Several of our customers still press lids onto small plastic housings by hand. They want an enclosed automatic assembly cell that does it in their line. The housing is 60 x 40 x 24 mm with its lid home, has 5 mm corner radii and weighs 60 g. It arrives from the left, long side along the line, with the lid laid on and up to 4 mm proud. It leaves on the right. Both hand-overs are 965 mm above the floor, measured to the underside of the part. We need one part every 8 seconds, with a pressing force the operator can set up to 480 N. Parts whose lid doesn't go home must be kept apart from the good ones, with room for at least 15. Later variants may weigh up to 0.5 kg, so please handle that too.

There is 1.9 m of line length. The cell has to roll in through a door 1.2 m wide and 2.1 m high, and weigh no more than 650 kg. It gets single-phase 230 V, good for 2 kW, and air at 6 bar. The hall reaches 35 °C in summer. Setters want to get in from all four sides, and people walk right past it. So guarding goes by ISO 13857 and ISO 13855, electrics by IEC 60204-1, and opening a door must stop it before a hand gets there.

Count on about 20 cells a year, at a build cost under $18,000 each. We're a small special-machine shop with two fitters. There's no money for moulds, and any other single tool has to stay under $2,000. I also don't want the fitters realigning everything by hand whenever a unit has been off for repair.

The designer's answer:

**Eight seconds and one nest**

The work is pick, set down, press, take away. I allow 0.25 s for a short lift stroke and 0.15 s for a grip, so each pick or set-down takes 0.65 s. Travel is at 500 mm/s with 0.1 s for ramps. Pressing takes 1.5 s, for 75 mm down and up at 100 mm/s.

One head doing everything would need 8.8 s: four picks and set-downs (2.6 s), two 350 mm carries (1.6 s), moving the nest and pressing (2.4 s), and a 1,050 mm return (2.2 s). That misses 8 s before any valve delay. With separate loading and unloading heads, only the nest's own loop counts: 0.65 + 0.57 + 1.5 + 0.33 + 0.65 + 0.8 = 4.5 s. A rotary table would be faster still, but it needs an indexer and several nests for speed nobody asked for.

The nest has to move, because the press stands over the part just where a gripper would come down. It rides on a shuttle from the loader at x = -90 past the press at 144 to the unloader at 260. Pick-up is at -440 and drop-off at 610, so all three travels are 350 mm and one axis design serves them all, 60 a year.

**The axis used three times**

Each axis has a size 15 profile rail with two blocks and a 16 x 10 ball screw. At 500 mm/s the screw turns at 3,000 rpm, the servo's rated speed; a 5 mm lead would need 6,000. The 400 W servo gives 1.27 N m, so 2π x 1.27 x 0.9 / 0.010 = about 720 N. Ten kilograms at 5 m/s² needs 50 N, so the motor is generously sized.

The base is a U-section, 82 x 62 mm and 534 mm long, in 6063. Milled from solid, about two thirds of the bar would become chips. Apart from simple jigs, one extrusion die is the only special tool I ask for, and I expect it to stay under $2,000, which a quote has yet to show. The underside, rail seat and ends are then milled true to each other. Carriages, end blocks and motor plates are milled from 6061 plate. The belt guards are sintered in nylon powder, since moulds are ruled out.

The bases of the two head axes overlap by 184 mm along the line, so they sit one above the other on a 16 mm gantry beam. The loader's lift hangs 366 mm to the side of its carriage. That head weighs about 2 kg with a 0.5 kg part, and its arm 1.1 kg, so the moment is 20 N x 0.366 m + 11 N x 0.143 m = 8.9 N m. The blocks are 62 mm apart and take about 143 N each from it, against a rating of 11.4 kN.

**Short strokes on air**

The build cost decides this. Lifts, grippers, clamp and press are bought cylinders on one six-valve manifold. A servo press would also record force against travel, but the brief only asks for a set force and a lid that is home. A 32 mm press cylinder would give 804 mm² x 0.6 MPa = 483 N, and seal friction takes that below 480 N. So the press has a 40 mm one, good for 1,257 mm² x 0.6 MPa = 754 N. A regulator just behind the front doors sets the force, and a stop on it ends at 480 N.

The press column is 60 x 40 mm aluminium with its centre 80 mm behind the press axis. The moment is 38 N m, and 38,000 / 16,000 mm³ gives only 2.4 MPa. Stiffness sets the size: the top moves back 0.12 mm at full force, and half the depth would let it move nearly 1 mm. A floating joint leaves the ram's guidance to its rail. Screws alone would let rail and ram shift at a repair, so the rail lies against a milled edge on the column, and the rail's block against one on the ram. The force goes down through the shuttle's two blocks, which lie 24 and 38 mm from its line and so take about 294 and 186 N.

The nest is milled brass, which needs no coating on its locating faces. Its pocket corners are 4 mm, inside the housing's 5 mm. An acetal jaw pushes the part against the rear fence. The fingers and the press tool are O1 tool steel. The fingers hold the housing from half height up, and their shoulders are 30.5 mm above its underside, which clears a lid at 28 mm. Urethane pads, 1.5 mm thick, are glued on for the grip that half-kilo parts need. A groove in each finger fits the gripper's jaw, so it goes back in line after a repair. Up and down its screws leave 0.2 mm, which does no harm on the housing's straight sides.

If the press does not reach its lower switch in time, the unloader drops the part into a tray on the way to the outfeed. A 50° stainless chute takes it through the deck into a 6.5 litre bin, and the cell stops after 20.

**Deck, cabinet and guard**

Everything that must stay aligned stands on one steel deck, ground to 18.5 mm from 3/4 in plate. It weighs about 215 kg. A 30 mm deck would weigh about 350 kg and take the cell to about 690 kg. Gantry and station each locate on two dowels, one in a hole and one in a slot, so they go back where they were after a repair.

The cabinet is welded from steel tube 40 mm wide, with laser-cut skins and folded doors. For the guard I choose slotted 40 x 40 aluminium profile over a welded frame: it is sawn and drilled in a jig, and hinges, stops and switches go anywhere along a slot. Ten doors with laser-cut acrylic panes open all four sides.

Belts pass through the side walls. Each part window is 45 x 29 mm, a slot short enough for the 200 mm distance of ISO 13857. At the infeed the loader's lift stays 217 mm from it. At the outfeed the unloader comes within 103 mm of the wall, so a 116 mm acetal hood on the belt guides lengthens the window and makes it 221 mm. A 96 mm hood would make it 201 mm, with nothing left for an overrun.

**Conveyors, cables and controls**

Each conveyor has an 80 mm belt on crowned 30 mm rollers 400 mm apart, driven at about 165 mm/s by a 25 W gearmotor. The front stand has its own feet, so it comes off for a belt change. The rear feet sit on two dowels in the deck, one in a hole and one in a slot, and are screwed to their stand in a jig with the same two dowels. The front feet go without, as their stand must slide off over the motor.

The loader's four hoses and three switch leads run in a cable chain that bends at about 85 mm, against 24 mm for a 6 mm hose. The unloader's lines hang in a free loop from a mast, and the nest's loop down to the deck. In the cabinet, servo cables keep to lanes of their own. The devices sit on a bare aluminium backplate with an earth wire of its own.

Door switches, bin switch and emergency stop feed one safety relay. It cuts the drives' torque, the contactors, belts and valves, and dumps the air. Check valves hold the lifts and the ram up, and the grippers close by spring.

**Building it**

The frame comes first, then the backplate, whose rail-mounted units clip on once it is in place, then deck, station, chute, conveyors and gantry. Guard, panel, doors and roof follow, then cabinet doors, skins and bin. Axes are built on the bench. The screw's bearing pair is pressed on against an anvil at the free end, before the end block closes it.

**Check against the brief**

- One part in 8 s: 4.5 s of motion plus valve delays; to be tested.
- 480 N: met. The 40 mm cylinder's 754 N leaves 274 N for seal friction, where a 32 mm one would leave 3 N. On each cell the regulator's stop is set at 480 N with a load cell.
- 0.5 kg: to be tested. At a friction of 0.5, to be measured, the urethane pads hold 2 x 0.5 x 49 = 49 N, against 7.4 N at 5 m/s², but the lifts may jolt harder at their end stops. Without air they hold 15 N against 4.9 N of weight. Bare steel at a friction of 0.2 would hold 6 N, and a half-kilo part could slip in an emergency stop.
- Hand-over at 965 mm: met, with levelling feet.
- Rejects: room for 20 against the 15 asked, met. With proud lids they fill 20 x 60 x 40 x 28 mm³ = 1.3 of the bin's 6.5 litres. Whether the cylinder switch tells a nearly closed lid from a closed one is to be tested; if it can't, the ram needs a position sensor of its own.
- Line length: 1.71 m over the conveyors, of 1.9 m; met.
- Door: 1.06 m deep over emergency stop and cord gland, about 1.87 m high with the stack light folded, for an opening of 1.2 x 2.1 m; met.
- Mass: 557 kg estimated, under the 650 kg allowed; met. On an uneven floor two castors can carry 279 kg each, or 325 kg at the mass limit. Castors for 200 kg would keep the cell to smooth floors, so these are rated 350 kg. They are a low type, 100 mm high, and hang clear once the feet are down.
- 2 kW: three 400 W servos at about 80 % efficiency draw 1.5 kW, and 6.5 A at 24 V adds under 0.2 kW. That makes about 1.7 kW, met.
- 35 °C: the fan moves 55 m³/h, which for 150 W of heat means 8 to 9 K. Filters will cut the flow; to be tested.
- Access from four sides: met at front and rear, with three doors each. At the sides it is still open. The two doors there are 456 mm wide and swing out above 1.15 m, so with both sides open the cell takes 1.5 + 2 x 0.46 = 2.4 m, more than the 1.9 m of line. Does your line leave that room above its belts? If not, the side doors must slide or fold.
- ISO 13857 at the part windows: met over the working travel, by 21 mm at the outfeed. If the unloader ever overruns at full speed, 12 mm to its buffers and 5 mm into them leave 204 mm there, where a 96 mm hood would leave 184 mm. At the infeed the same overrun leaves 217 - 17 = 200 mm, to be measured. The other gaps round the conveyors are to be tested.
- Stopping before a hand arrives: the unloader comes within 115 mm of the side doors' outer face, about 70 ms at 1.6 m/s. I estimate 55 ms for the servos. The air cylinders move until they have vented, and I have no figure for that. Both to be tested, but a lift's stroke alone lasts 0.25 s, so count this as missed: all ten doors need locks that hold until all motion has stopped. Still to be worked out are a lock that fits these doors, a safe signal that servos and cylinders stand still, what happens when the power fails, and the locks' share of the 24 V supply.
- IEC 60204-1: the main switch is at 630 mm, above the 600 mm minimum; the rest is to be tested.
- No realigning after repair: met for gantry, station, axes, the conveyors' stands and the heads down to the grippers, which are dowelled, for the fingers with their grooves, and for the press's rail and ram with their milled edges. The press tool can shift by under 0.5 mm in its screw holes, which does no harm as its face is flat. Missed for the conveyor belts, which need tracking again when they have been off. Missed too for the infeed's part stop when the conveyor's toothed belt has been slackened, as for a new motor. The bed slides on its stands to tension that belt and can take the stop 2 mm along the line, while the nest's play and bevels take up 0.5 + 1 = 1.5 mm. The loader's pick-up point must then be set again. Could your fitters accept tracking the belts and setting that point?
- $18,000: not costed. Before release the parts must be priced and the hours per cell counted, also to see whether two fitters can build 20 a year. The oversized servos are the first place to save.

The door locks are not in the model that follows, and they hold up its release.

design.py (build123d, millimetres) builds the pieces and their assembly, and ends with product, the parts list, where each made piece names the folder of its shop programs. Part 1 of 6:

FILE: design.py
"""Enclosed assembly cell: infeed belt, loading head, clamping nest on a shuttle, press, unloading head, outfeed belt."""

import functools
import math

from build123d import *


# ---- Main sizes
WIDTH, DEPTH, ROOF, DECK = 1500, 1000, 1800, 770
WORK_Y, WORK_Z = -70, 965  # the line along which the part travels, and the height of its underside
PART = (60, 40, 24)  # the work: a housing that arrives with its lid laid on, to be pressed home
PICK_X, STROKE, OVERRUN = -440, 350, 12  # where the loader picks; the working stroke of all three screw axes, and the way on to each buffer
LOAD_X, UNLOAD_X, DROP_X = PICK_X + STROKE, PICK_X + 2 * STROKE, PICK_X + 3 * STROKE
NEST_X, PRESS_X, UNLOADER_X = -20, 144, 385
LIFT_STROKE, PRESS_STROKE, CLAMP_STROKE, JAW_STROKE = 50, 75, 10, 4
PRESS_SPARE, CLAMP_SPARE, JAW_SPARE = 2, 1.5, 1  # stroke that is left when each meets the part, so that it bears with its full force
NEST_PLAY, LEAD_IN = 0.3, 1  # the part is set down this far before the nest's fence, past bevelled edges

# ---- Stock
SHEET, THICK_SHEET, STRIP, PLATE = 1.52, 1.9, 3.04, 9.53
PITCH = {3: 0.5, 4: 0.7, 5: 0.8, 6: 1, 8: 1.25, 10: 1.5, 12: 1.75, 16: 2}  # ISO metric coarse
TAP_DRILL = {3: 2.5, 4: 3.3, 5: 4.2, 6: 5, 8: 6.8, 10: 8.5, 12: 10.2, 16: 14}
DRILL_POINT = 118
CLEARANCE = {3: 3.4, 4: 4.5, 5: 5.5, 6: 6.6, 8: 9, 10: 11}
COUNTERBORE = {3: 6.5, 4: 8, 5: 9.5, 6: 11, 8: 14.5}
CAP_HEAD = {3: 5.5, 4: 7, 5: 8.5, 6: 10, 8: 13, 10: 16}  # ISO 4762
BUTTON_HEAD = {3: (5.7, 1.65), 4: (7.6, 2.2), 5: (9.5, 2.75), 6: (10.5, 3.3), 8: (14, 4.4)}  # ISO 7380
SUNK_HEAD = 2.24  # ISO 10642, times the thread
HEX_KEY = {3: (2.5, 2), 4: (3, 2.5), 5: (4, 3), 6: (5, 4), 8: (6, 5), 10: (8, 6)}  # cap head, low heads
RIVET_NUTS = {4: (6, 6.9, 7.7, 4.5), 5: (7, 7.9, 9.8, 5.5), 6: (9, 9.9, 11.2, 6.5)}  # hole, head, length once set, thread
DOWEL, PIN, PIN_IN = 6, 4, 8  # the large and the small dowel, and how far the small one is pressed in
DOWEL_TIGHT, DOWEL_SLIP, PIN_TIGHT, PIN_SLIP = 5.98, 6.02, 3.98, 4.02  # their reamed holes
DOWEL_SLOT, PIN_SLOT = 10, 5  # of two dowels far apart, the second lies in a slot

# ---- Cabinet
DECK_T = 18.5  # ground from 3/4 in plate
TUBE, TUBE_WALL, TUBE_R, TOP_RAIL_H, LEG = 40, 3, 4, 25, 636
FRAME_TOP = DECK - DECK_T
FRAME_LOW = FRAME_TOP - LEG
OPEN_LOW, OPEN_TOP = FRAME_LOW + TUBE, FRAME_TOP - TOP_RAIL_H
OPEN_H, OPEN_MID = OPEN_TOP - OPEN_LOW, (OPEN_TOP + OPEN_LOW) / 2
INNER_W, INNER_D = WIDTH - 2 * TUBE, DEPTH - 2 * TUBE
CORNER_X, CORNER_Y = (WIDTH - TUBE) / 2, (DEPTH - TUBE) / 2
DOORWAY = (-INNER_W / 2, 470)
MEETING_X = sum(DOORWAY) / 2
CABINET_GAP, CABINET_LIFT, CABINET_OPENS = 3, 1, 130.5  # it opens until its face meets the frame
CABINET_DOOR = (585, OPEN_H - 2 * CABINET_GAP - CABINET_LIFT, 25)
CABINET_Z = OPEN_MID - CABINET_LIFT / 2
PIVOT_IN, PIVOT_BACK, PIVOT_D, PIVOT_L, PIVOT_BUSH = 22, 12.5, 8, 10, (12, 12)
PIVOT_X = (DOORWAY[0] + CABINET_GAP + PIVOT_IN, DOORWAY[1] - CABINET_GAP - PIVOT_IN)
LATCH_X, LATCH_CUT, LATCH_SCREWS, LATCH_SPINDLE = -88, (22, 52), 34, -12
MEETING_POST, MAGNET_X, LATCH_PLAY = (40, 15, 2), -11, 0.6
DOOR_LIP, LIP_PLAY = 16, 0.5  # the left door's lip lies behind the right door's edge, so that the one lock holds both
FLOOR_Z = FRAME_LOW + TUBE_R
FOOT_PLATE = (175, 250)
CASTOR_AT, CASTOR_HOLES, CASTOR_H = (100, 180), (80, 60), 100  # from the leg's centre
LUG, LUG_T, LUG_SCREW = 60, 12.7, (INNER_W / 2 - 30, INNER_D / 2 - 30)
BEARER_X, UPRIGHT_Y = 380, -20
SKIN_LAP = 22
SKIN_Z = (OPEN_LOW - TOP_RAIL_H / 2, OPEN_TOP + TOP_RAIL_H / 2)
SIDE_SCREWS, REAR_SCREWS = (-400, 0, 400), (-660, -220, 220, 660)
VENT_CUT, VENT_SCREWS = 124, 69  # 120 mm filter fan
FILTER_AT, FAN_AT, SWITCH_AT, AIR_AT, AIR_HOLE, GLAND_AT = (200, 300), (-260, 600), (-385, 630), (250, 520), (100, 540), (600, 220)  # along the wall, height; the main switch over the 600 of IEC 60204-1
STUD_Z, SKIN_STUDS, DOOR_STUD_IN = 250, {"left": 340, "right": -200, "rear": 200}, 60  # earth studs
FLOOR_STUD, DECK_EARTH = (-330, -300), (-255, -180)
MAT_T = 2
GROMMET_D = 40
GROMMETS = {"nest": (137, -265), "unloader": (545, -185), "gantry": (520, 220), "infeed": (-465, 110), "outfeed": (660, 110), "panel": (-680, -360), "shuttle": (85, 85)}

# ---- Guard
PROFILE, SLOT, LIP, SLOT_WIDE, SLOT_DEEP, KEY_HOLE = 40, 8.2, 4.5, 20, 12, 7  # 40 x 40, slot 8
POST_L = ROOF - DECK
SILL_TOP, HEAD_LOW = DECK + PROFILE, ROOF - PROFILE
FRONT_MULLIONS, REAR_MULLIONS = (-330, 200), (-290, 200)
TRANSOM_Z, SIDE_RAIL_Z = 1510, 1130
SILL_SCREWS = (-600, -60, 600)
LEFT_BAY = FRONT_MULLIONS[0] - PROFILE / 2 + INNER_W / 2
DOOR_BAR, DOOR_GAP, GROOVE, PORT, PANE_T, PANE_LAP = 20, 2, (5.3, 6), -2, 5, 5
DOOR_LOW, DOOR_TOP = SILL_TOP + DOOR_GAP, HEAD_LOW - DOOR_GAP
SHORT_TOP, SIDE_LOW = TRANSOM_Z - PROFILE / 2 - DOOR_GAP, SIDE_RAIL_Z + PROFILE / 2 + DOOR_GAP
TALL_H, SHORT_H, SIDE_H = DOOR_TOP - DOOR_LOW, SHORT_TOP - DOOR_LOW, DOOR_TOP - SIDE_LOW
LEFT_W = LEFT_BAY - 2 * DOOR_GAP
WIDE_W = FRONT_MULLIONS[1] - FRONT_MULLIONS[0] - PROFILE - 2 * DOOR_GAP
REAR_LEFT_W = REAR_MULLIONS[0] - PROFILE / 2 + INNER_W / 2 - 2 * DOOR_GAP
REAR_MID_W = REAR_MULLIONS[1] - REAR_MULLIONS[0] - PROFILE - 2 * DOOR_GAP
SIDE_W = INNER_D / 2 - 2 * DOOR_GAP
TALL_HINGES, SHORT_HINGES, SIDE_HINGES = (915, 1655), (915, 1370), (1230, 1655)
HINGE_H, HINGE_T, DOOR_OPENS = 50, 5, 105
HANDLE_PITCH, ACTUATOR_IN = 90, 40
SWITCH_W, SWITCH_T, SWITCH_PEGS, SWITCH_GAP, STOP_T = 30, 14, 11, 1, 5  # a door shuts on two stops, and stays this gap off its switch
BELT_SCREEN_T, BELT_SCREEN_LAP, TUNNEL = 6, 9, ((-156, 80), 1010)  # the clear screens under the side rails, and their openings for the belts
SHIELD_LAP, SHIELD_GAP, WINDOW = 24, 2, (45, 29)  # shields close those openings but for the part's window (ISO 13857: 200 mm to what moves)
SHIELD_SCREWS = [[(y, z) for z in (800, 990)] for y in (TUNNEL[0][0] - SHIELD_LAP / 2, TUNNEL[0][1] + SHIELD_LAP / 2)]
TRIM_W, TRIM_T = 12, 0.8
PANEL_PLAY = 1  # in its bay, each way; shims take it up beside the mullion
PANEL = (LEFT_BAY - PANEL_PLAY, HEAD_LOW - TRANSOM_Z - PROFILE / 2 - PANEL_PLAY, 45)
PANEL_AT, PANEL_BACK, PANEL_SCREWS = ((PANEL[0] - INNER_W) / 2, (HEAD_LOW + TRANSOM_Z + PROFILE / 2) / 2), 2, 80
PANEL_STUD, SILL_EARTH_X = (-60, -92), -620  # where the panel and the guard are earthed
SCREEN_X, BEZEL, SCREEN_CUT, GLASS, SCREEN_SCREWS = -4, (204, 150, 8), (176, 128), (155, 97), (95, 60)
CONTROL_HOLE, LEGEND_T = 22.3, 1  # IEC 60947-5-1
LEFT_CONTROLS, RIGHT_CONTROLS = [(-145, 55), (-145, -55)], [(135, 60), (135, -5), (135, -70)]
ROOF_SCREWS = [(x, s * CORNER_Y) for x in (-500, 0, 500) for s in (-1, 1)] + [(s * CORNER_X, 0) for s in (-1, 1)]
BEACON_AT, BEACON_D, BEACON_PCD, BEACON_HOLE, BEACON_TIER = (-660, -435), 50, 54, 14, 67
LAMP_X, LAMP_L, LAMP_SCREWS = 0, 600, 250

# ---- Screw axis: x along the travel from the bearing block
AXIS_W, AXIS_FLOOR, AXIS_WALL, AXIS_H = 82, 12, 5, 62
AXIS_LEDGE = (30, 33)
RAIL_W, RAIL_PITCH, RAIL_SINK, BLOCK_H, BLOCK_W, BLOCK_HOLES = 15, 60, 5.3, 24, 47, (30, 38)  # profile rail 15, flanged block
RAIL_EDGE, BLOCK_EDGE = (5, 2.5), 2  # the milled edges that the rail and its blocks are pushed against
BLOCK_X = (-24, 38)  # two blocks under each carriage take the moments of the overhung heads
SCREW_D, LEAD, SCREW_Z, NUT_D, NUT_PCD = 16, 10, 57, 28, 38  # ball screw 1610
NUT_L, NUT_FLOAT = 47, 0.1  # the nut finds its place on the screw before it is drawn tight
CARRIAGE_L, CARRIAGE_W, CARRIAGE_TOP, WING_W, WING_TOP, WING_HOLES = 120, 68, 76, 10, 91, (40, 58)
WING_PINS = [(0, s * WING_HOLES[1] / 2) for s in (-1, 1)]
BUFFER_D, BUFFER_L, BUFFERS = 12, 20, [(s * 29.5, 44) for s in (-1, 1)]  # a pair at each end takes the 3.6 J of full speed in 5 mm
HOME = BUFFER_L + OVERRUN + CARRIAGE_L / 2
AXIS_L = 2 * HOME + STROKE
AXIS_RAIL_L = 520
COVER_Z, COVER_W, COVER_SCREWS = 79, 45, 14
BEARING_BLOCK_T, END_BLOCK_T, MOTOR_PLATE_T, DUPLEX = 20, 15, 10, (12, 28, 16)
DUPLEX_SHIM, DUPLEX_NIP = 0.5, 0.04  # the shim is chosen for each pair, so that the pair stands this much proud of its seat
END_SCREWS = [(s * y, z) for s in (-1, 1) for y, z in ((35, 27), (25, 6))]
END_PINS = [(s * 35.5, 15) for s in (-1, 1)]
PLATE_SCREWS = [(y, SCREW_Z + z) for y in (-20, 20) for z in (-15, 15)]
MOUNT_HOLES, MOUNT_DOWELS = [(x, y) for x in (90, 450) for y in (-22, 22)], [(x, 22) for x in (120, 420)]
SENSOR_X, SENSOR_Y, SENSOR_EXIT = (HOME + BLOCK_X[0] - 30, HOME + STROKE + BLOCK_X[1] + 30), -21.5, (70, 18)  # a block's flange trips them 2 mm into the overrun
FLANGE, FLANGE_PCD, SERVO_PILOT, SERVO_SHAFT, SERVO_L, SERVO_FLANGE_T = 60, 70, 50, 14, 125, 8  # 60 mm servo flange
SERVO_OFFSET, SERVO_PLUGS, BELT_TAKE_UP = 75, (-80, -112), 1.5
BELT_PITCH, TEETH, BELT_W, PULLEY_L, HUB_D, SET_SCREW_Z, FLAT = 3, 30, 9, 20, 24, 16.3, 0.5  # HTD 3M
PITCH_R = BELT_PITCH * TEETH / (2 * math.pi)
GUARD_R, GUARD_H, GUARD_WALL, GUARD_SCREWS = 19.6, 28, 1.6, (23, 43)
B6000, B6800 = (10, 26, 8, 15.1), (10, 19, 5, 12.9)  # bore, outside, width, inner ring

# ---- Gantry and heads
BEAM_Y, BEAM_T, BEAM_X, BEAM_Z = 140, 16, (-275, 625), (946, 1132)
LOADER_Z, UNLOADER_Z = 1089, 978  # the loader's hoses pass over the unloader's axis
LOADER_CARRIAGE_X, UNLOADER_OFFSET = -130, 40
LOADER_AXIS_X, UNLOADER_AXIS_X = LOADER_CARRIAGE_X - HOME, UNLOAD_X - UNLOADER_OFFSET - HOME
GANTRY_POST, GANTRY_FOOT = (26, 80), (100, 120, 14)
GANTRY_X = (BEAM_X[0] + GANTRY_POST[0] / 2, BEAM_X[1] - GANTRY_POST[0] / 2)
GANTRY_Y = BEAM_Y + BEAM_T + GANTRY_POST[1] / 2
BEAM_SCREWS, BEAM_DOWEL, POST_SCREWS, FOOT_SCREWS, FOOT_DOWEL = (969, 1039, 1109), 1004, 25, (72, 90), 50
GANTRY_DOWELS = [(x, GANTRY_Y + s * FOOT_DOWEL) for x, s in zip(GANTRY_X, (-1, 1))]  # the left foot takes its dowel in its hole, the right one in its slot
WING_Y, ARM_T, ARM_H, ARM_X = BEAM_Y - WING_TOP, 12, 70, (-521, -26)
LIFT_X, LIFT_BODY, LIFT_HOLES, YOKE_HOLES, YOKE_TOP = -496, (50, 36, 115), (10, (82, 105)), 12, 128
LOADER_LIFT_Z, UNLOADER_LIFT_Z = 1010, 1290  # the blind end of each cylinder
STAND_OFF_H, STAND_OFF_SCREWS, RISER_SPACER_T = 42, 14, 24
LIFT_MID = sum(LIFT_HOLES[1]) / 2
LIFT_BACK_Y = WORK_Y + LIFT_BODY[1] / 2
GRIPPER, GRIPPER_HOLES, FINGER_HOLES, FINGER_L, FINGER_W = (24, 44, 45), (11, 26), (-6, -13), 42, 18
STAND_OFF_PINS, LIFT_PINS, YOKE_PINS, GRIPPER_PINS = 14, 18, 12, 38  # two dowels at each joint from the carriage to the gripper
GRIPPER_Z = WORK_Z + PART[2] / 2 + FINGER_L  # underside of the gripper with the head down
BRACKET_W, BRACKET_FOOT, BRACKET_LEG = 36, 10, 12
TRAY_X, TRAY_Y, TRAY_LIP, TRAY_SCREWS = (-170, 590), (66, 170), 17, (-140, 210, 560)
CHAIN_Y, CHAIN_SECTION, CHAIN_LOOP_X, CHAIN_PITCH, CHAIN_BEND = 95, (36, 18), -160, 30, 20
CHAIN_HINGES, CHAIN_RANGE = (9, 180 // CHAIN_BEND, 2), (-2, 28)  # hinges in the lower run, the bend and the upper run; what one hinge allows
CHAIN_Z, CHAIN_RISE = BEAM_Z[1] + STRIP + CHAIN_SECTION[1] / 2, CHAIN_PITCH / math.tan(math.radians(CHAIN_BEND / 2))
CHAIN_END, CHAIN_SCREWS = 36, 10  # an end bracket's screws: from its pin, and to each side
CHAIN_FIXED_X, CHAIN_MOVING_X = (CHAIN_LOOP_X + CHAIN_HINGES[k] * CHAIN_PITCH + CHAIN_END for k in (0, 2))
CHAIN_POST_W, CHAIN_POST_FOOT, CHAIN_POST_SCREWS, SHELF_T, SHELF_SCREWS = 38, (70, 10), 29, 6, 10
MAST_AT, MAST_D, MAST_L = (508, -185), 20, 385

# ---- Station: shuttle, nest, press
STATION_X, STATION_Y, STATION_T = (-300, 440), (-135, 40), 12
STATION_TOP = DECK + STATION_T
STATION_SCREWS = [(x, y) for x in (-280, 60, 420) for y in (-123, 25)]
STATION_DOWELS = [(x, 25) for x in (-250, 390)]
SHUTTLE_AXIS_X = UNLOAD_X + HOME
NEST_PLATE, NEST_PLATE_Z, NEST_BLOCK, FENCE_H = ((-60, 60), (-86, 34), 10), 935, (110, (-18, 32)), 10
NEST_RISER_L, NEST_RISER_H = 76, NEST_PLATE_Z - STATION_TOP - WING_TOP
NEST_SCREWS, NEST_DOWELS = 22, 8
CLAMP_BODY, CLAMP_FRONT, CLAMP_HOLES, CLAMP_JAW = (36, 40, 22), -44, [(-13, 8), (13, 32)], (50, 10, 30)
CLAMP_RISE = 12  # brings the rod in line with where the jaw meets the part
COLUMN, COLUMN_Y, COLUMN_SCREWS, PRESS_HEAD_Z, PRESS_HEAD_T = (60, 40), -10, 16, 1157, 16
COLUMN_FOOT, COLUMN_FOOT_SCREWS = (110, 14), (92, 26)
PRESS_RAIL_L, RAM_Z, RAM_SHELF, RAM_W, TOOL_T, TOOL_SCREWS = 160, 1122, 16, 50, 14, 18
PRESS_RAIL_Z = PRESS_HEAD_Z - 1 - PRESS_RAIL_L / 2
PRESS_BODY, PRESS_HOLES, ROD_OUT = (55, 120), 38, 7  # ISO 21287, bore 40; its G1/8 ports are drawn bushed down to M5
TOOL_Z = WORK_Z + PART[2] + PRESS_STROKE - PRESS_SPARE
SLEEVE_D, SLEEVE_BORE, FLOATING_JOINT = 14, 8.5, (24, 34)
SLEEVE_L = PRESS_HEAD_Z + PRESS_HEAD_T - ROD_OUT - FLOATING_JOINT[1] - TOOL_Z - TOOL_T - RAM_SHELF
REGULATOR_AT, REGULATOR_STAND, REGULATOR_SCREWS, REGULATOR_PORTS = (30, -265), (80, 50, 66), (31, 15), (12, 28)

# ---- Rejects drop through the tray, slide down the chute and fall through the deck into a bin, which draws out of the right wall
REJECT, REJECT_MOUTH, REJECT_X, REJECT_Z = (96, 112, 16), (84, 72), 381, 958
CHUTE_X, CHUTE_W, CHUTE_H, CHUTE_SLOPE = REJECT_X - REJECT[0] / 2, 80, 60, 50
CHUTE_RUN = (REJECT_Z - DECK) / math.tan(math.radians(CHUTE_SLOPE))
CHUTE_TAB, TAB_SCREWS, TAB_Y = (26, 76), (36, 66), 49  # level, from where the chute's floor meets the tray or the deck
DROP_HOLE_X, REJECT_SENSOR_X = (485, 590), 384
POCKET_X, POCKET_Y, POCKET_Z = (468, WIDTH / 2), (-152, 68), (596, FRAME_TOP - 0.5)  # it walls the bin off from the controls
BIN_W, BIN_H, BIN_FRONT, BIN_PLAY, BIN_MAGNET_H = 213, 122, 133, 2, 60

# ---- Conveyor: x from the drive roller toward the idler, z from the rollers' axes
CENTRES, ROLLER_D, ROLLER_L, CROWN, FLAT_BELT = 400, 30, 82, 0.3, (80, 1.5)
ROLLER_Z = WORK_Z - ROLLER_D / 2 - FLAT_BELT[1]
INFEED_X, OUTFEED_X = PICK_X + PART[0] / 2 - CENTRES, 858
SIDE_IN, SIDE_T, SIDE_X, SIDE_Z = 42, 10, (-20, 424), (-32, 17.5)
SIDE_OUT = SIDE_IN + SIDE_T
BED_X, BED_T, BED_SCREWS, STAND_X, STAND_SCREWS = (20, 378), 12, (60, 350), 170, 30
BED_Z = ROLLER_D / 2 - BED_T / 2
INFEED_STAND, OUTFEED_STAND = (85, 255), (126, 236)
CONVEYOR_FOOT, CONVEYOR_FOOT_Y, CONVEYOR_FOOT_SCREWS = (24, 36, 14), 64, 73  # each stand has feet of its own: the front one comes off with them for a new belt
STAND_TAKE_UP, JOURNAL, SHAFT_END = 2, 10.005, 9.98  # the bed slides on its stands to tension the toothed belt; k5 under the bearings, a slide fit beyond
ROLLER_PLAY = 0.1  # behind each outer ring, which slides into its H7 seat
DRIVE_CENTRES, GEARMOTOR_L = 192, 125
MOTOR_DROP = math.sqrt(DRIVE_CENTRES**2 - STAND_X**2)
GUIDE_X, GUIDE_T, GUIDE_SCREWS, GUIDE_SENSORS, STOP_W = (0, CENTRES), 8, (20, 120, 280, 380), (150, 348), 14
HOOD_X, HOOD_H, HOOD_SCREW_X = (2, 118), 26, 52
IDLER_SLOT = (10.2, 18)
GUARD_PAD_D, GUARD_SINK = 11.2, 3  # the boss of the belt guard's far screw, and how deep its head lies

# ---- Backplate: x across
BACKPLATE_X, BACKPLATE_Z, BACKPLATE_T = (-620, 440), (175, 700), 6.35
BACKPLATE_SCREWS = [(x, z) for x in (-BEARER_X, BEARER_X) for z in (236, 640)]
DUCT_Z, DUCT_L, DUCT_X, DUCT_SLOTS, DUCT_SCREWS = (200, 460, 675), 1000, -90, 25, (-440, 0, 440)
DIN_L, DIN_RAILS, DIN_SCREWS = 450, [(-365, 570), (95, 570), (-85, 330)], 215
DRIVE_X, DRIVE_Z, DRIVE_SCREWS = (-565, -490, -415), 335, 80
MANIFOLD_AT, MANIFOLD_SCREWS, VALVE_PITCH, VALVE_PORTS, EARTH_AT = (255, 330), 88, 25, (-22, 0), (415, 280)
DUCT_W, DUCT_H, DUCT_FLOOR_SLOT, DIN_H, SHOULDER, SERRATED_T = 40, 60, 8, 7.5, 16, 0.7
RAIL_DEVICES = {  # width, height, depth, height of the nose, terminals a row
    "main breaker": (36, 82, 70, 45, 2), "branch breaker": (18, 82, 70, 45, 2), "supply": (63, 125, 113, 90, 5), "controller": (180, 90, 80, 56, 24),
    "safety relay": (67.5, 100, 114, 60, 12), "contactor": (45, 78, 88, 40, 5), "belt driver": (45, 90, 75, 56, 5), "terminals": (300, 48, 46, 12, 24), "earth": (80, 48, 46, 12, 12)}
DRIVE_CASE, DRIVE_PLUGS = (48, 146, 150), {"motor": -54, "encoder": -18, "signal": 18, "safety": 54}

# ---- Materials and finishes
STEEL, SHEET_STEEL, TOOL_STEEL, STAINLESS = "mild steel S235", "steel DC01", "tool steel O1", "stainless steel 303"
STAINLESS_SHEET = "stainless steel 304"
ALU, EXTRUSION, ALU_SHEET, BRASS, ACETAL = "aluminium 6061-T6", "aluminium 6063-T6", "aluminium 5052-H32", "brass C360", "acetal (POM)"
GREY, ANODISED, BLACK_ANODISED, BLUE = "#4f583c paint", "aluminium", "black anodised aluminium", "#1d3fb0 plastic"
DOOR_GREY = "#58654b paint"

WAY = {"+X": (1, 0, 0), "-X": (-1, 0, 0), "+Y": (0, 1, 0), "-Y": (0, -1, 0), "+Z": (0, 0, 1), "-Z": (0, 0, -1)}
CUT = Mode.SUBTRACT
PIECES, HOLES, THREADS, FOLDS = {}, [], [], []


# ================================================================ Features

def way(name):
    return Vector(WAY.get(name, name)) if isinstance(name, str) else Vector(name)


def at(point=(0, 0, 0), z="+Z", x=None):
    """The place whose z and x axes point the given ways."""
    across = way(x) if x else way("+Y" if abs(way(z).X) > 0.9 else "+X")
    return Location(Plane(origin=point, z_dir=way(z), x_dir=across))


def grid(dx, dy):
    return [(sx * dx / 2, sy * dy / 2) for sx in (-1, 1) for sy in (-1, 1)]


def span(size):
    return size if isinstance(size, tuple) else (-size / 2, size / 2)


def block(x, y, z, mode=Mode.ADD):
    """A box; each size is a width about zero, or (from, to)."""
    ends = [span(size) for size in (x, y, z)]
    with Locations(tuple(sum(pair) / 2 for pair in ends)):
        Box(*(abs(b - a) for a, b in ends), mode=mode)


def rounds(points, along, d, length, mode=Mode.ADD):
    with Locations(*[at(point, along) for point in points]):
        Cylinder(d / 2, length, align=(Align.CENTER, Align.CENTER, Align.MIN), mode=mode)


def disc(d, z0, z1, mode=Mode.ADD):
    rounds([(0, 0, z0)], "+Z", d, z1 - z0, mode)


def outline(corners, plane=Plane.XY):
    """A sketch through corners (u, v), or (u, v, radius) where the corner is rounded."""
    with BuildSketch() as sketch:
        with BuildLine():
            Polyline(*[corner[:2] for corner in corners], close=True)
        make_face()
        for corner in corners:
            if len(corner) > 2:
                fillet(sketch.vertices().sort_by_distance((*corner[:2], 0))[0], corner[2])
    return plane * sketch.sketch


def prism(corners, z0, z1, mode=Mode.ADD):
    extrude(outline(corners, Plane.XY.offset(z0)), amount=z1 - z0, dir=(0, 0, 1), mode=mode)


def slab(x, y, z, radius, mode=Mode.ADD):
    """A box with its upright edges rounded."""
    (x0, x1), (y0, y1) = span(x), span(y)
    prism([(x0, y0, radius), (x1, y0, radius), (x1, y1, radius), (x0, y1, radius)], *span(z), mode)


def slots(points, length, width, z0, z1, mode=CUT):
    with BuildSketch(Plane.XY.offset(z0)) as sketch:
        with Locations(*points):
            SlotOverall(length, width)
    extrude(sketch.sketch, amount=z1 - z0, mode=mode)


def turned(profile, mode=Mode.ADD):
    """A solid of revolution about z through corners (radius, z)."""
    revolve(outline(profile, Plane.XZ), axis=Axis.Z, mode=mode)


def hexagon(across_flats, z0, z1, mode=Mode.ADD):
    with BuildSketch(Plane.XY.offset(z0)) as sketch:
        RegularPolygon(across_flats / 2, 6, major_radius=False)
    extrude(sketch.sketch, amount=z1 - z0, mode=mode)


def hole(kind, points, along, steps, pointed=False, **sizes):
    """Holes of (diameter, depth) steps, entered in the piece's hole table; pointed: the last step ends in a twist drill's cone."""
    HOLES.extend(dict(kind=kind, at=tuple(point), along=along, d=steps[0][0], depth=steps[0][1], **sizes) for point in points)
    sink_hole(points, along, steps, kind == "countersink", pointed)


def sink_hole(points, along, steps, cone, pointed):
    for d, depth in steps:
        if cone:
            with Locations(*[at(point, along) for point in points]):
                Cone(d / 2, d / 2 - depth, depth, align=(Align.CENTER, Align.CENTER, Align.MIN), mode=CUT)
        else:
            rounds(points, along, d, depth, CUT)
    if pointed:
        with Locations(*[at(Vector(point) + way(along) * depth, along) for point in points]):
            Cone(d / 2, 0, d / 2 / math.tan(math.radians(DRILL_POINT / 2)), align=(Align.CENTER, Align.CENTER, Align.MIN), mode=CUT)


def thread(male, d, pitch, start, along, length):
    THREADS.append({"male": male, "d": d, "pitch": pitch, "from": list(start), "to": list(Vector(start) + way(along) * length)})


def drilled(points, along, d, depth, through=True):
    hole("drill", points, along, [(d, depth)], through=through)


def tapped(points, along, m, depth, through=False):
    """Blind threads are drilled three pitches deeper."""
    hole("tap", points, along, [(m, depth)] + [(TAP_DRILL[m], depth + 3 * PITCH[m])] * (not through), through=through)
    for point in points:
        thread(False, m, PITCH[m], point, along, depth)


def cleared(points, along, m, depth, sink=0):
    """Clearance holes, counterbored by sink."""
    drilled(points, along, CLEARANCE[m], depth)
    if sink:
        hole("counterbore", points, along, [(COUNTERBORE[m], sink)], through=False)


def countersunk(points, along, m, depth):
    drilled(points, along, CLEARANCE[m], depth)
    hole("countersink", points, along, [(SUNK_HEAD * m, (SUNK_HEAD * m - CLEARANCE[m]) / 2)], through=False)


def reamed(points, along, d, depth, through=True):
    """H7; a blind one is drilled 3 deeper."""
    hole("ream", points, along, [(d, depth)] + [(d - 0.2, depth + 3)] * (not through), through=through)


def jig_reamed(points, along, d, depth):
    """H7 and blind; in a jig the reamer runs on to just short of the drill's cone."""
    hole("ream", points, along, [(d, depth), (d, depth + 2.5), (d - 0.2, depth + 3)], pointed=True, through=False)


def dowel_seats(first, second, t):
    """In a plate on z = 0: a reamed hole for the first dowel, and a slot along x for the second."""
    reamed([(*first, t)], "-Z", DOWEL_SLIP, t)
    slots([second], DOWEL_SLOT, DOWEL_SLIP, 0, t)


def pin_seats(first, second, along, depth):
    """In a bought unit: a hole for the first small dowel, and for the second a slot that points at it."""
    rounds([first], along, PIN_SLIP, depth, CUT)
    with BuildSketch(Plane(origin=second, x_dir=Vector(second) - Vector(first), z_dir=way(along))) as slot:
        SlotOverall(PIN_SLOT, PIN_SLIP)
    extrude(slot.sketch, amount=depth, mode=CUT)


def bored(point, along, d, depth, through=False):
    """An H7 seat with a lead-in."""
    hole("bore", [point], along, [(d, depth)], through=through)
    hole("countersink", [point], along, [(d + 1, 0.5)], through=False)


def nut_seats(points, along, m, wall):
    """Holes for rivet nuts, countersunk so that their heads lie flush."""
    d, head, *_ = RIVET_NUTS[m]
    drilled(points, along, d, wall)
    hole("countersink", points, along, [(head, (head - d) / 2)], through=False)


def lead_in(part):
    """Bevels the outline of the top face."""
    chamfer(part.faces().sort_by(Axis.Z)[-1].outer_wire().edges(), LEAD_IN)


def lifted(points, z):
    return [(x, y, z) for x, y in points]


def fold(start, end, outward, up, t, height):
    """A flange on the edge from start to end, bent toward up at an inside radius of one thickness; the edge lies on the outside of the bend."""
    start, end, outward, up = Vector(start), Vector(end), way(outward), way(up)
    FOLDS.append(dict(start=start, end=end, outward=outward, up=up, t=t))
    with BuildSketch(Plane(origin=start, x_dir=outward, z_dir=outward.cross(up))) as bend:
        with BuildLine():
            RadiusArc((0, 0), (2 * t, 2 * t), -2 * t)
            Polyline((2 * t, 2 * t), (2 * t, height), (t, height), (t, 2 * t))
            RadiusArc((t, 2 * t), (0, t), t)
            Line((0, t), (0, 0))
        make_face()
    extrude(bend.sketch, amount=(end - start).length, dir=end - start)


def folded(x, y, t, flanges):
    """Sheet on z = 0, outside sizes x and y, with flanges {side: height} bent up."""
    ends = {"X": list(span(x)), "Y": list(span(y))}
    flat = {axis: (a + 2 * t * ("-" + axis in flanges), b - 2 * t * ("+" + axis in flanges)) for axis, (a, b) in ends.items()}
    block(flat["X"], flat["Y"], (0, t))
    for side, height in flanges.items():
        run, edge = ("Y" if side[1] == "X" else "X"), flat[side[1]][side[0] == "+"]
        fold(*[way("+" + side[1]) * edge + way("+" + run) * along for along in flat[run]], side, "+Z", t, height)


def entered(name, entry):
    """Enters a piece's function in the parts list, with the holes and threads that it makes."""
    def enter(make):
        @functools.cache
        @functools.wraps(make)
        def built():
            HOLES.clear(), THREADS.clear(), FOLDS.clear()
            part = make()
            built.holes, built.threads, built.folds = list(HOLES), list(THREADS), list(FOLDS)
            return part
        built.name = name
        built.entry = entry if "bought" in entry else {"folder": make.__name__.removeprefix("make_"), **entry}
        PIECES[name] = built
        return built
    return enter


def made(name, material, finish, **more):
    return entered(name, dict(material=material, finish=finish, **more))


def bought(name, sold_as, finish=None, grams=None, material=None, **more):
    given = dict(bought=sold_as, finish=finish, grams=grams, material=material, **more)
    return entered(name, {key: value for key, value in given.items() if value is not None})


# ================================================================ Fasteners

@functools.cache
def make_cap_screw(m, length):
    with BuildPart() as screw:
        head, tip = CAP_HEAD[m] / 2, 0.1 * m
        turned([(0, -length), (m / 2 - tip, -length), (m / 2, tip - length), (m / 2, 0), (head, 0), (head, m - tip), (head - tip, m), (0, m)])
        hexagon(HEX_KEY[m][0], 0.45 * m, m, CUT)
    return screw.part


@functools.cache
def make_button_screw(m, length):
    with BuildPart() as screw:
        (head, high), tip = BUTTON_HEAD[m], 0.1 * m
        turned([(0, -length), (m / 2 - tip, -length), (m / 2, tip - length), (m / 2, 0), (head / 2, 0), (head / 2, 0.15 * high), (0.4 * head, 0.65 * high), (0.24 * head, high), (0, high)])
        hexagon(HEX_KEY[m][1], 0.3 * high, high, CUT)
    return screw.part


@functools.cache
def make_countersunk_screw(m, length):
    with BuildPart() as screw:
        head, tip = SUNK_HEAD * m / 2, 0.1 * m
        turned([(0, -length), (m / 2 - tip, -length), (m / 2, tip - length), (m / 2, m / 2 - head), (head, 0), (0, 0)])
        hexagon(HEX_KEY[m][1], -0.45 * m, 0, CUT)
    return screw.part


@functools.cache
def make_set_screw(m, length):
    with BuildPart() as screw:
        turned([(0, -length), (0.39 * m, -length), (m / 2, 0.12 * m - length), (m / 2, 0), (0, 0)])
        hexagon(m / 2, -m / 2, 0, CUT)
    return screw.part


def nut(m, across_flats, height):
    with BuildPart() as part:
        hexagon(across_flats, 0, height)
        disc(m, 0, height, CUT)
    return part.part


@bought("Lock nut M4", "ISO10511 M4")
def make_lock_nut_m4():
    return nut(4, 7, 5)


@bought("Lock nut M5", "ISO7040 M5")
def make_lock_nut_m5():
    return nut(5, 8, 6.2)


def rivet_nut(m, wall):
    """As set: its neck has folded to a collar behind the wall."""
    d, head, length, threaded = RIVET_NUTS[m]
    with BuildPart() as part:
        r, collar, neck = d / 2, d / 2 + 1.2, 0.58 * m
        turned([(neck, 0), (head / 2, 0), (r, r - head / 2), (r, -wall), (collar, -wall), (collar, -wall - 1), (r, -wall - 1), (r, -length), (m / 2, -length), (m / 2, threaded - length), (neck, threaded - length)])
        thread(False, m, PITCH[m], (0, 0, threaded - length), "-Z", threaded)
    return part.part


@bought("Rivet nut M4", "blind rivet nut M4, reduced head, sheet 0.5-3, steel", "zinc steel", 1.1, "mild steel", set=True)
def make_rivet_nut_m4():
    return rivet_nut(4, MEETING_POST[2])


@bought("Rivet nut M5", "blind rivet nut M5, reduced head, sheet 0.5-3, steel", "zinc steel", 1.6, "mild steel", set=True)
def make_rivet_nut_m5():
    return rivet_nut(5, TUBE_WALL)


@bought("Rivet nut M6", "blind rivet nut M6, reduced head, sheet 0.5-3, steel", "zinc steel", 3.4, "mild steel", set=True)
def make_rivet_nut_m6():
    return rivet_nut(6, TUBE_WALL)


def dowel(d, length):
    with BuildPart() as pin:
        disc(d, 0, length)
        chamfer(pin.edges().filter_by(GeomType.CIRCLE), 0.1 * d)
    return pin.part


@bought("Dowel 6x24", "ISO2338 6x24")
def make_short_dowel():
    return dowel(DOWEL, 24)


@bought("Dowel 6x30", "ISO2338 6x30")
def make_long_dowel():
    return dowel(DOWEL, 30)


@bought("Dowel 4x16", "ISO2338 4x16")
def make_short_pin():
    return dowel(PIN, 16)


@bought("Dowel 4x40", "ISO2338 4x40")
def make_long_pin():
    return dowel(PIN, 40)


def washer(bore, outside, t):
    with BuildPart() as part:
        disc(outside, 0, t)
        disc(bore, 0, t, CUT)
    return part.part


@bought("Hammer nut", "hammer nut for profile 40, slot 8, M5, steel", "zinc steel", 4.8, "mild steel")
def make_hammer_nut():
    with BuildPart() as nut:
        prism([(-3.9, -9.5, 3.5), (3.9, -9.5), (3.9, 9.5, 3.5), (-3.9, 9.5)], -5, 0)
        extrude(outline([(-9.5, 0), (-9.5, -2.5), (-7, -5), (7, -5), (9.5, -2.5), (9.5, 0)], Plane.YZ), amount=4, both=True, mode=Mode.INTERSECT)
        prism([(-3.9, -3.9, 3.5), (3.9, -3.9), (3.9, 3.9, 3.5), (-3.9, 3.9)], 0, 2.2)
        tapped([(0, 0, 2.2)], "-Z", 5, 7.2, through=True)
    return nut.part


def inner_ring(bore, outside, width, ring):
    with BuildPart() as part:
        disc(ring, 0, width)
        disc(bore, 0, width, CUT)
    return part.part


def outer_ring(bore, outside, width, ring):
    """With its balls and seals, which lie a little below the faces."""
    with BuildPart() as part:
        race, seal = outside / 2 - (ring - bore) / 2, ring / 2 + 0.05
        turned([(seal, 0.3), (race, 0.3), (race, 0), (outside / 2, 0), (outside / 2, width), (race, width), (race, width - 0.3), (seal, width - 0.3)])
    return part.part


@bought("Bearing 6000 inner", "BEARING 6000")
def make_bearing_6000_inner():
    return inner_ring(*B6000)


@bought("Bearing 6000 outer", "BEARING 6000")
def make_bearing_6000_outer():
    return outer_ring(*B6000)


@bought("Bearing 6800 inner", "BEARING 6800")
def make_bearing_6800_inner():
    return inner_ring(*B6800)


@bought("Bearing 6800 outer", "BEARING 6800")
def make_bearing_6800_outer():
    return outer_ring(*B6800)


# ================================================================ Cabinet

def tube(length, w=TUBE, h=TUBE, wall=TUBE_WALL):
    """Steel tube along x."""
    with BuildSketch(Plane.YZ) as section:
        RectangleRounded(w, h, TUBE_R)
        RectangleRounded(w - 2 * wall, h - 2 * wall, TUBE_R - wall, mode=CUT)
    extrude(section.sketch, amount=length / 2, both=True)


@made("Leg", STEEL, GREY)
def make_leg():
    with BuildPart() as leg:
        tube(LEG)
    return leg.part


def bush_seats(z, along):
    """Holes for the pivot bushes, bevelled for their welds, which are dressed flush."""
    points, d = [(x, PIVOT_BACK - TUBE / 2, z) for x in PIVOT_X], PIVOT_BUSH[0] + 0.1
    drilled(points, along, d, TUBE_WALL)
    hole("countersink", points, along, [(d + TUBE_WALL, TUBE_WALL / 2)], through=False)


@made("Front bottom rail", STEEL, GREY)
def make_front_bottom_rail():
    with BuildPart() as rail:
        tube(INNER_W)
        bush_seats(TUBE / 2, "-Z")
    return rail.part


@made("Front top rail", STEEL, GREY)
def make_front_top_rail():
    with BuildPart() as rail:
        tube(INNER_W, h=TOP_RAIL_H)
        bush_seats(-TOP_RAIL_H / 2, "+Z")
    return rail.part


@made("Pivot bush", STEEL, GREY)
def make_pivot_bush():  # welded flush into a front rail
    with BuildPart() as bush:
        disc(PIVOT_BUSH[0], -PIVOT_BUSH[1], 0)
        tapped([(0, 0, 0)], "-Z", 6, PIVOT_BUSH[1], through=True)
    return bush.part


def skin_rail(length, h, screws):
    with BuildPart() as rail:
        tube(length, h=h)
        nut_seats([(x, -TUBE / 2, (h - TOP_RAIL_H) / 2) for x in screws], "+Y", 5, TUBE_WALL)
    return rail.part


@made("Rear bottom rail", STEEL, GREY)
def make_rear_bottom_rail():
    return skin_rail(INNER_W, TUBE, REAR_SCREWS)


@made("Rear top rail", STEEL, GREY)
def make_rear_top_rail():
    return skin_rail(INNER_W, TOP_RAIL_H, REAR_SCREWS)


@made("Side bottom rail", STEEL, GREY)
def make_side_bottom_rail():
    return skin_rail(INNER_D, TUBE, SIDE_SCREWS)


@made("Side top rail", STEEL, GREY)
def make_side_top_rail():
    return skin_rail(INNER_D, TOP_RAIL_H, SIDE_SCREWS)


@made("Deck bearer", STEEL, GREY)
def make_deck_bearer():
    with BuildPart() as bearer:
        tube(INNER_D, h=TOP_RAIL_H)
    return bearer.part


@made("Door post", STEEL, GREY)
def make_door_post():
    with BuildPart() as post:
        tube(OPEN_H)
    return post.part


@made("Meeting post", STEEL, GREY)
def make_meeting_post():  # both doors shut against it
    with BuildPart() as post:
        tube(OPEN_H, *MEETING_POST)
        nut_seats([(0, MAGNET_X, -MEETING_POST[1] / 2)], "+Z", 4, MEETING_POST[2])
    return post.part


UPRIGHT_Z = (FLOOR_Z + SHEET, OPEN_TOP)


@made("Upright", STEEL, GREY)
def make_upright():  # carries the backplate
    with BuildPart() as upright:
        tube(UPRIGHT_Z[1] - UPRIGHT_Z[0], h=TOP_RAIL_H)
        nut_seats([(z - sum(UPRIGHT_Z) / 2, 0, TOP_RAIL_H / 2) for x, z in BACKPLATE_SCREWS if x > 0], "-Z", 6, TUBE_WALL)
    return upright.part


@made("Foot plate", STEEL, GREY)
def make_foot_plate():
    with BuildPart() as plate:
        slab((-TUBE / 2, FOOT_PLATE[0] - TUBE / 2), (-TUBE / 2, FOOT_PLATE[1] - TUBE / 2), PLATE, TUBE_R)
        tapped([(0, 0, PLATE / 2)], "-Z", 16, PLATE, through=True)
        tapped([(CASTOR_AT[0] + x, CASTOR_AT[1] + y, PLATE / 2) for x, y in grid(*CASTOR_HOLES)], "-Z", 8, PLATE, through=True)
    return plate.part


@made("Deck lug", STEEL, GREY)
def make_deck_lug():
    with BuildPart() as lug:
        slab(LUG, LUG, (0, LUG_T), 5)
        tapped([(0, 0, LUG_T)], "-Z", 10, LUG_T, through=True)
    return lug.part


@made("Floor sheet", SHEET_STEEL, GREY)
def make_floor_sheet():
    with BuildPart() as floor:
        slab(INNER_W, INNER_D, (0, SHEET), 2)
    return floor.part


FIXED_PANEL_W = INNER_W / 2 - DOORWAY[1] - TUBE


@made("Front panel", SHEET_STEEL, GREY)
def make_front_panel():
    with BuildPart() as panel:
        block(FIXED_PANEL_W, OPEN_H, (0, SHEET))
    return panel.part


def skin(length, screws):
    """x along the wall as seen from outside, y the height above the floor."""
    slab(length + 2 * SKIN_LAP, (OPEN_LOW - SKIN_LAP, OPEN_TOP + SKIN_LAP), (0, SHEET), 3)
    cleared([(x, z, SHEET) for x in screws for z in SKIN_Z], "-Z", 5, SHEET)


def vent_cut(x, z):
    slab((x - VENT_CUT / 2, x + VENT_CUT / 2), (z - VENT_CUT / 2, z + VENT_CUT / 2), (0, SHEET), 2, CUT)
    cleared([(x + u, z + v, SHEET) for u, v in grid(2 * VENT_SCREWS, 2 * VENT_SCREWS)], "-Z", 4, SHEET)


@made("Left skin", SHEET_STEEL, GREY)
def make_left_skin():
    with BuildPart() as sheet:
        skin(INNER_D, SIDE_SCREWS)
        vent_cut(*FILTER_AT)
    return sheet.part


@made("Right skin", SHEET_STEEL, GREY)
def make_right_skin():
    with BuildPart() as sheet:
        skin(INNER_D, SIDE_SCREWS)
        vent_cut(*FAN_AT)
        drilled([(*SWITCH_AT, SHEET)], "-Z", 44, SHEET)
        cleared([(SWITCH_AT[0] + s * 27, SWITCH_AT[1] + s * 27, SHEET) for s in (-1, 1)], "-Z", 4, SHEET)
        cleared([(AIR_AT[0] + s * 50, AIR_AT[1], SHEET) for s in (-1, 1)], "-Z", 5, SHEET)
        drilled([(*AIR_HOLE, SHEET)], "-Z", 20.5, SHEET)
        slab((BIN_Y - BIN_W / 2 - BIN_PLAY, BIN_Y + BIN_W / 2 + BIN_PLAY), (BIN_Z - 1, BIN_Z + BIN_H + BIN_PLAY), (0, SHEET), 1, CUT)
    return sheet.part


@made("Rear skin", SHEET_STEEL, GREY)
def make_rear_skin():
    with BuildPart() as sheet:
        skin(INNER_W, REAR_SCREWS)
        drilled([(-GLAND_AT[0], GLAND_AT[1], SHEET)], "-Z", 20.5, SHEET)
    return sheet.part


def cabinet_door(hand, meeting):
    """The face lies on z = 0 and the flanges point inward; hand is the side of the pivots, meeting the depth of the flange opposite."""
    w, h, deep = CABINET_DOOR
    folded(w, h, SHEET, {**dict.fromkeys(("+X", "-X", "+Y", "-Y"), deep), "-X" if hand > 0 else "+X": meeting})
    for s, inward in ((1, "-Y"), (-1, "+Y")):
        drilled([(hand * (w / 2 - PIVOT_IN), s * h / 2, PIVOT_BACK)], inward, PIVOT_D + 0.4, SHEET)


@made("Left cabinet door", SHEET_STEEL, DOOR_GREY)
def make_left_cabinet_door():
    with BuildPart() as door:
        w, h, deep = CABINET_DOOR
        edge = deep - 2 * SHEET
        cabinet_door(-1, edge)
        fold(*[(w / 2 - SHEET, s * (h / 2 - 2 * SHEET), edge) for s in (-1, 1)], "+Z", "+X", SHEET, DOOR_LIP)  # it is also the door's grip
    return door.part


@made("Right cabinet door", SHEET_STEEL, DOOR_GREY)
def make_right_cabinet_door():
    with BuildPart() as door:
        cabinet_door(1, CABINET_DOOR[2] - SHEET - LIP_PLAY)
        x = LATCH_X - (DOORWAY[1] - CABINET_GAP - CABINET_DOOR[0] / 2)
        slab((x - LATCH_CUT[0] / 2, x + LATCH_CUT[0] / 2), LATCH_CUT[1], (0, SHEET), 1, CUT)
        cleared([(x, s * LATCH_SCREWS, 0) for s in (-1, 1)], "+Z", 4, SHEET)
    return door.part


@bought("Pivot screw", "shoulder screw 8 x 10, M6, ISO 7379, 12.9", "black steel", 11, "steel")
def make_pivot_screw():
    with BuildPart() as screw:
        turned([(0, -11), (3, -11), (3, 0), (PIVOT_D / 2, 0), (PIVOT_D / 2, PIVOT_L), (6.5, PIVOT_L), (6.5, PIVOT_L + 5.5), (0, PIVOT_L + 5.5)])
        hexagon(4, PIVOT_L + 2.5, PIVOT_L + 5.5, CUT)
        thread(True, 6, 1, (0, 0, 0), "-Z", 11)
    return screw.part


@bought("Pivot washer", "nylon spacer 8.2 x 16 x 3", "white plastic", 0.5, "pa6")
def make_pivot_washer():
    return washer(PIVOT_D + 0.2, 16, CABINET_GAP)


LATCH = "flush cabinet latch 28 x 84, quarter turn with detent, lockable"
LATCH_REACH, TONGUE_T = CABINET_DOOR[2] + MEETING_POST[1] + LATCH_PLAY, 3


@bought("Latch body", LATCH, "black paint", 110, "zinc")
def make_latch_body():
    """About the spindle."""
    with BuildPart() as body:
        with Locations((0, -LATCH_SPINDLE)):
            Box(LATCH_CUT[0] - 2, LATCH_CUT[1] - 2, LATCH_REACH - 2, align=(Align.CENTER, Align.CENTER, Align.MAX))
        slab(28, (-42 - LATCH_SPINDLE, 42 - LATCH_SPINDLE), (0, 7), 4)
        slab(18, (20, 40), (3, 7), 3, CUT)  # finger recess
        disc(8.2, -LATCH_REACH, 7, CUT)
        disc(18.2, 3, 7, CUT)
        block((-1.5, 8.5), (-1.5, 8.5), (0.4, 3), CUT)  # the quarter in which the spindle's lug turns
        tapped([(0, s * LATCH_SCREWS - LATCH_SPINDLE, 0) for s in (-1, 1)], "+Z", 4, 5.5)
    return body.part


@bought("Latch spindle", LATCH, "chrome", 25, "zinc")
def make_latch_spindle():
    with BuildPart() as spindle:
        turned([(0, -LATCH_REACH), (6, -LATCH_REACH), (6, 1.9 - LATCH_REACH), (4, 1.9 - LATCH_REACH), (4, 3), (9, 3), (9, 7), (0, 7)])
        block(4, 17, (7, 12))
        block((0, 8), 3, (0.6, 3))
        block(8, 8, (0.3 - TONGUE_T - LATCH_REACH, -LATCH_REACH))
        tapped([(0, 0, 0.3 - TONGUE_T - LATCH_REACH)], "+Z", 5, 9)
    return spindle.part


@bought("Latch tongue", "flat tongue 38 mm for an 8 mm square spindle", "zinc steel", 16, "steel")
def make_latch_tongue():
    with BuildPart() as tongue:
        slab((-38, 9), 18, (-TONGUE_T, 0), 4)
        block(8.1, 8.1, (-TONGUE_T, 0), CUT)
    return tongue.part


@bought("Door magnet", "pot magnet 12 mm with M4 stud, 30 N", "zinc steel", 18, "steel")
def make_door_magnet():  # holds the left door against the meeting post while the right one is open; set on its stud with threadlocker
    with BuildPart() as magnet:
        disc(12, 0, CABINET_DOOR[2] - SHEET - 0.1)
        disc(4, -8, 0)
        thread(True, 4, 0.7, (0, 0, 0), "-Z", 8)
    return magnet.part


FOOT, FOOT_NUT_H = "levelling foot M16 x 100, base 64, 800 kg", 14.8


@bought("Foot stud", FOOT, "black steel", 170, "steel")
def make_foot_stud():
    with BuildPart() as stud:
        disc(16, 28, 128)
        hexagon(19, 21, 28)
        disc(12, 8, 21)
        thread(True, 16, 2, (0, 0, 28), "+Z", 100)
    return stud.part


@bought("Foot base", FOOT, "black plastic", 40, "pa6")
def make_foot_base():
    with BuildPart() as base:
        turned([(0, 0), (32, 0), (32, 11, 4), (14, 19), (6, 19), (6, 8), (0, 8)])
    return base.part


@bought("Foot nut", "ISO4032 M16")
def make_foot_nut():
    return nut(16, 24, FOOT_NUT_H)


CASTOR = "low heavy-duty swivel castor, 100 high, top plate 105 x 85, 75 x 40 cast nylon, 350 kg"

@bought("Castor fork", CASTOR, "zinc steel", 700, "steel")
def make_castor_fork():  # for moving the machine; it hangs clear once the feet are down
    with BuildPart() as fork:
        slab(105, 85, (-4, 0), 6)
        disc(66, -18, -4)
        for y in (-21.5, 24.5):
            extrude(outline([(-22, -18), (22, -18), (34, -62, 6), (26, -73, 6), (12, -66, 6)], Plane.XZ.offset(-y)), amount=3, dir=(0, -1, 0))
        rounds([(24, -24.5, 37.5 - CASTOR_H)], "+Y", 12, 49)
        drilled(lifted(grid(*CASTOR_HOLES), 0), "-Z", 8.5, 4)
    return fork.part


@bought("Castor wheel", CASTOR, "#8a1f1a plastic", 200, "pa6")
def make_castor_wheel():
    with BuildPart() as wheel:
        turned([(6, -21.4), (12, -21.4), (12, -20), (37.5, -20, 5), (37.5, 20, 5), (12, 20), (12, 21.4), (6, 21.4)])
    return wheel.part


def stand_feet(stand):
    return stand[0] + CONVEYOR_FOOT[0] / 2, stand[1] - CONVEYOR_FOOT[0] / 2


CONVEYOR_FEET = [(INFEED_X + x, WORK_Y) for x in stand_feet(INFEED_STAND)] + [(OUTFEED_X - x, WORK_Y) for x in stand_feet(OUTFEED_STAND)]
FOOT_PIN = (7.5, 1)  # from the middle of a conveyor foot: its dowel hole, and mirrored in x its slot
CONVEYOR_DOWELS = [(x + s * FOOT_PIN[0], y + CONVEYOR_FOOT_Y + FOOT_PIN[1]) for (x, y), s in zip(CONVEYOR_FEET, (1, -1, 1, -1))]  # under the rear feet only: the front stands slide off over the motors
CHUTE_FOOT_SCREWS = [(CHUTE_X + CHUTE_RUN + x, WORK_Y + s * TAB_Y) for x in TAB_SCREWS for s in (-1, 1)]


@made("Deck", STEEL, GREY)
def make_deck():
    with BuildPart() as deck:
        slab(WIDTH, DEPTH, (0, DECK_T), TUBE_R)
        rounds(lifted(GROMMETS.values(), 0), "+Z", GROMMET_D, DECK_T, CUT)
        slab(DROP_HOLE_X, (WORK_Y - CHUTE_W / 2, WORK_Y + CHUTE_W / 2), (0, DECK_T), 5, CUT)
        countersunk(lifted(grid(2 * LUG_SCREW[0], 2 * LUG_SCREW[1]), DECK_T), "-Z", 10, DECK_T)
        sills = [(x, s * CORNER_Y) for x in SILL_SCREWS for s in (-1, 1)]
        gantry = [(x + u, GANTRY_Y + v) for x in GANTRY_X for u, v in grid(*FOOT_SCREWS)]
        tapped(lifted(sills + gantry + STATION_SCREWS, DECK_T), "-Z", 8, DECK_T, through=True)
        conveyors = [(x, y + s * CONVEYOR_FOOT_SCREWS) for x, y in CONVEYOR_FEET for s in (-1, 1)]
        regulator = [(REGULATOR_AT[0] + s * REGULATOR_SCREWS[0], REGULATOR_AT[1]) for s in (-1, 1)]
        tapped(lifted([*conveyors, *regulator, DECK_EARTH], DECK_T), "-Z", 6, DECK_T, through=True)
        cleared([(*MAST_AT, DECK_T)], "-Z", 10, DECK_T)
        tapped(lifted(CHUTE_FOOT_SCREWS, DECK_T), "-Z", 4, 10.5)
        reamed(lifted(STATION_DOWELS + GANTRY_DOWELS, DECK_T), "-Z", DOWEL_TIGHT, DECK_T)
        reamed(lifted(CONVEYOR_DOWELS, DECK_T), "-Z", PIN_TIGHT, DECK_T)
    return deck.part


@made("Deck mat", "rubber NBR", "#2aa812 rubber")
def make_deck_mat():
    """Antistatic mat, cut out 1 mm clear of all that stands on the deck."""
    with BuildPart() as mat:
        block(WIDTH, INNER_D - 2, (0, MAT_T))
        stands = [((sum(STATION_X) / 2, sum(STATION_Y) / 2), (STATION_X[1] - STATION_X[0], STATION_Y[1] - STATION_Y[0])), (REGULATOR_AT, REGULATOR_STAND)]
        stands += [((x, GANTRY_Y), GANTRY_FOOT) for x in GANTRY_X] + [((x, y + s * CONVEYOR_FOOT_Y), CONVEYOR_FOOT) for x, y in CONVEYOR_FEET for s in (-1, 1)]
        stands += [((sum(DROP_HOLE_X) / 2, WORK_Y), (DROP_HOLE_X[1] - DROP_HOLE_X[0], REJECT[1]))]
        for (x, y), (w, d, *_) in stands:
            slab((x - w / 2 - 1, x + w / 2 + 1), (y - d / 2 - 1, y + d / 2 + 1), (0, MAT_T), 1, CUT)
        rounds(lifted(GROMMETS.values(), 0), "+Z", GROMMET_D + 8, MAT_T, CUT)
        rounds([(*MAST_AT, 0)], "+Z", MAST_D + 2, MAT_T, CUT)
    return mat.part


def grommet(wall):
    """The flange lies on z = 0; a bead springs out under the wall."""
    with BuildPart() as bush:
        r = GROMMET_D / 2
        turned([(r - 2, -wall - 3), (r - 0.5, -wall - 3), (r + 0.8, -wall), (r, -wall), (r, 0), (r + 3, 0), (r + 3, 3), (r - 2, 3)])
    return bush.part


@bought("Deck grommet", "snap-in cable bush for a 40 mm hole, long, 36 inside", "black rubber", 9, "rubber")
def make_deck_grommet():
    return grommet(DECK_T)


@bought("Eye grommet", "snap-in cable bush for a 40 mm hole in 3 mm sheet, 36 inside", "black rubber", 4, "rubber")
def make_eye_grommet():
    return grommet(STRIP)


def vent_grille():
    """Louvred cover on z = 0, with the frame that passes through the wall."""
    slab(152, 152, (0, 10), 5)
    block(VENT_CUT - 2, VENT_CUT - 2, (-10, 0))
    block(112, 112, (-10, 7), CUT)
    for k in range(-4, 5):
        block(112, (12 * k - 4, 12 * k + 4), (7, 10), CUT)
    tapped(lifted(grid(2 * VENT_SCREWS, 2 * VENT_SCREWS), 0), "+Z", 4, 7)


@bought("Inlet filter", "louvred filter 120 mm, brass inserts M4", "#c9c9c0 plastic", 140, "abs")
def make_inlet_filter():
    with BuildPart() as inlet:
        vent_grille()
    return inlet.part


@bought("Filter fan", "filter fan 120 mm, 24 V 5 W, 55 m3/h, brass inserts M4", "#c9c9c0 plastic", 380, "abs")
def make_filter_fan():
    with BuildPart() as fan:
        vent_grille()
        block(120, 120, (-40, -10))
        disc(114, -40, -10, CUT)
        disc(44, -38, -14)
        block(118, 5, (-40, -37))
        with Locations((0, 0, -25)), PolarLocations(37, 7), Locations(Rotation(35, 0, 0)):
            Box(34, 24, 1.5)
    return fan.part


MAIN_SWITCH = "main switch 2-pole 25 A 250 V with earth terminal, padlockable, brass inserts M4"


@bought("Main switch", MAIN_SWITCH, "yellow plastic", 150, "pa6")
def make_main_switch():
    with BuildPart() as switch:
        slab(68, 68, (0, 10), 4)
        disc(43, -60, 0)
        tapped([(s * 27, s * 27, 0) for s in (-1, 1)], "+Z", 4, 7)
    return switch.part


@bought("Main switch knob", MAIN_SWITCH, "red plastic", 20, "pa6")
def make_main_switch_knob():
    with BuildPart() as knob:
        disc(50, 10, 18)
        slab(12, 54, (18, 34), 3)
    return knob.part
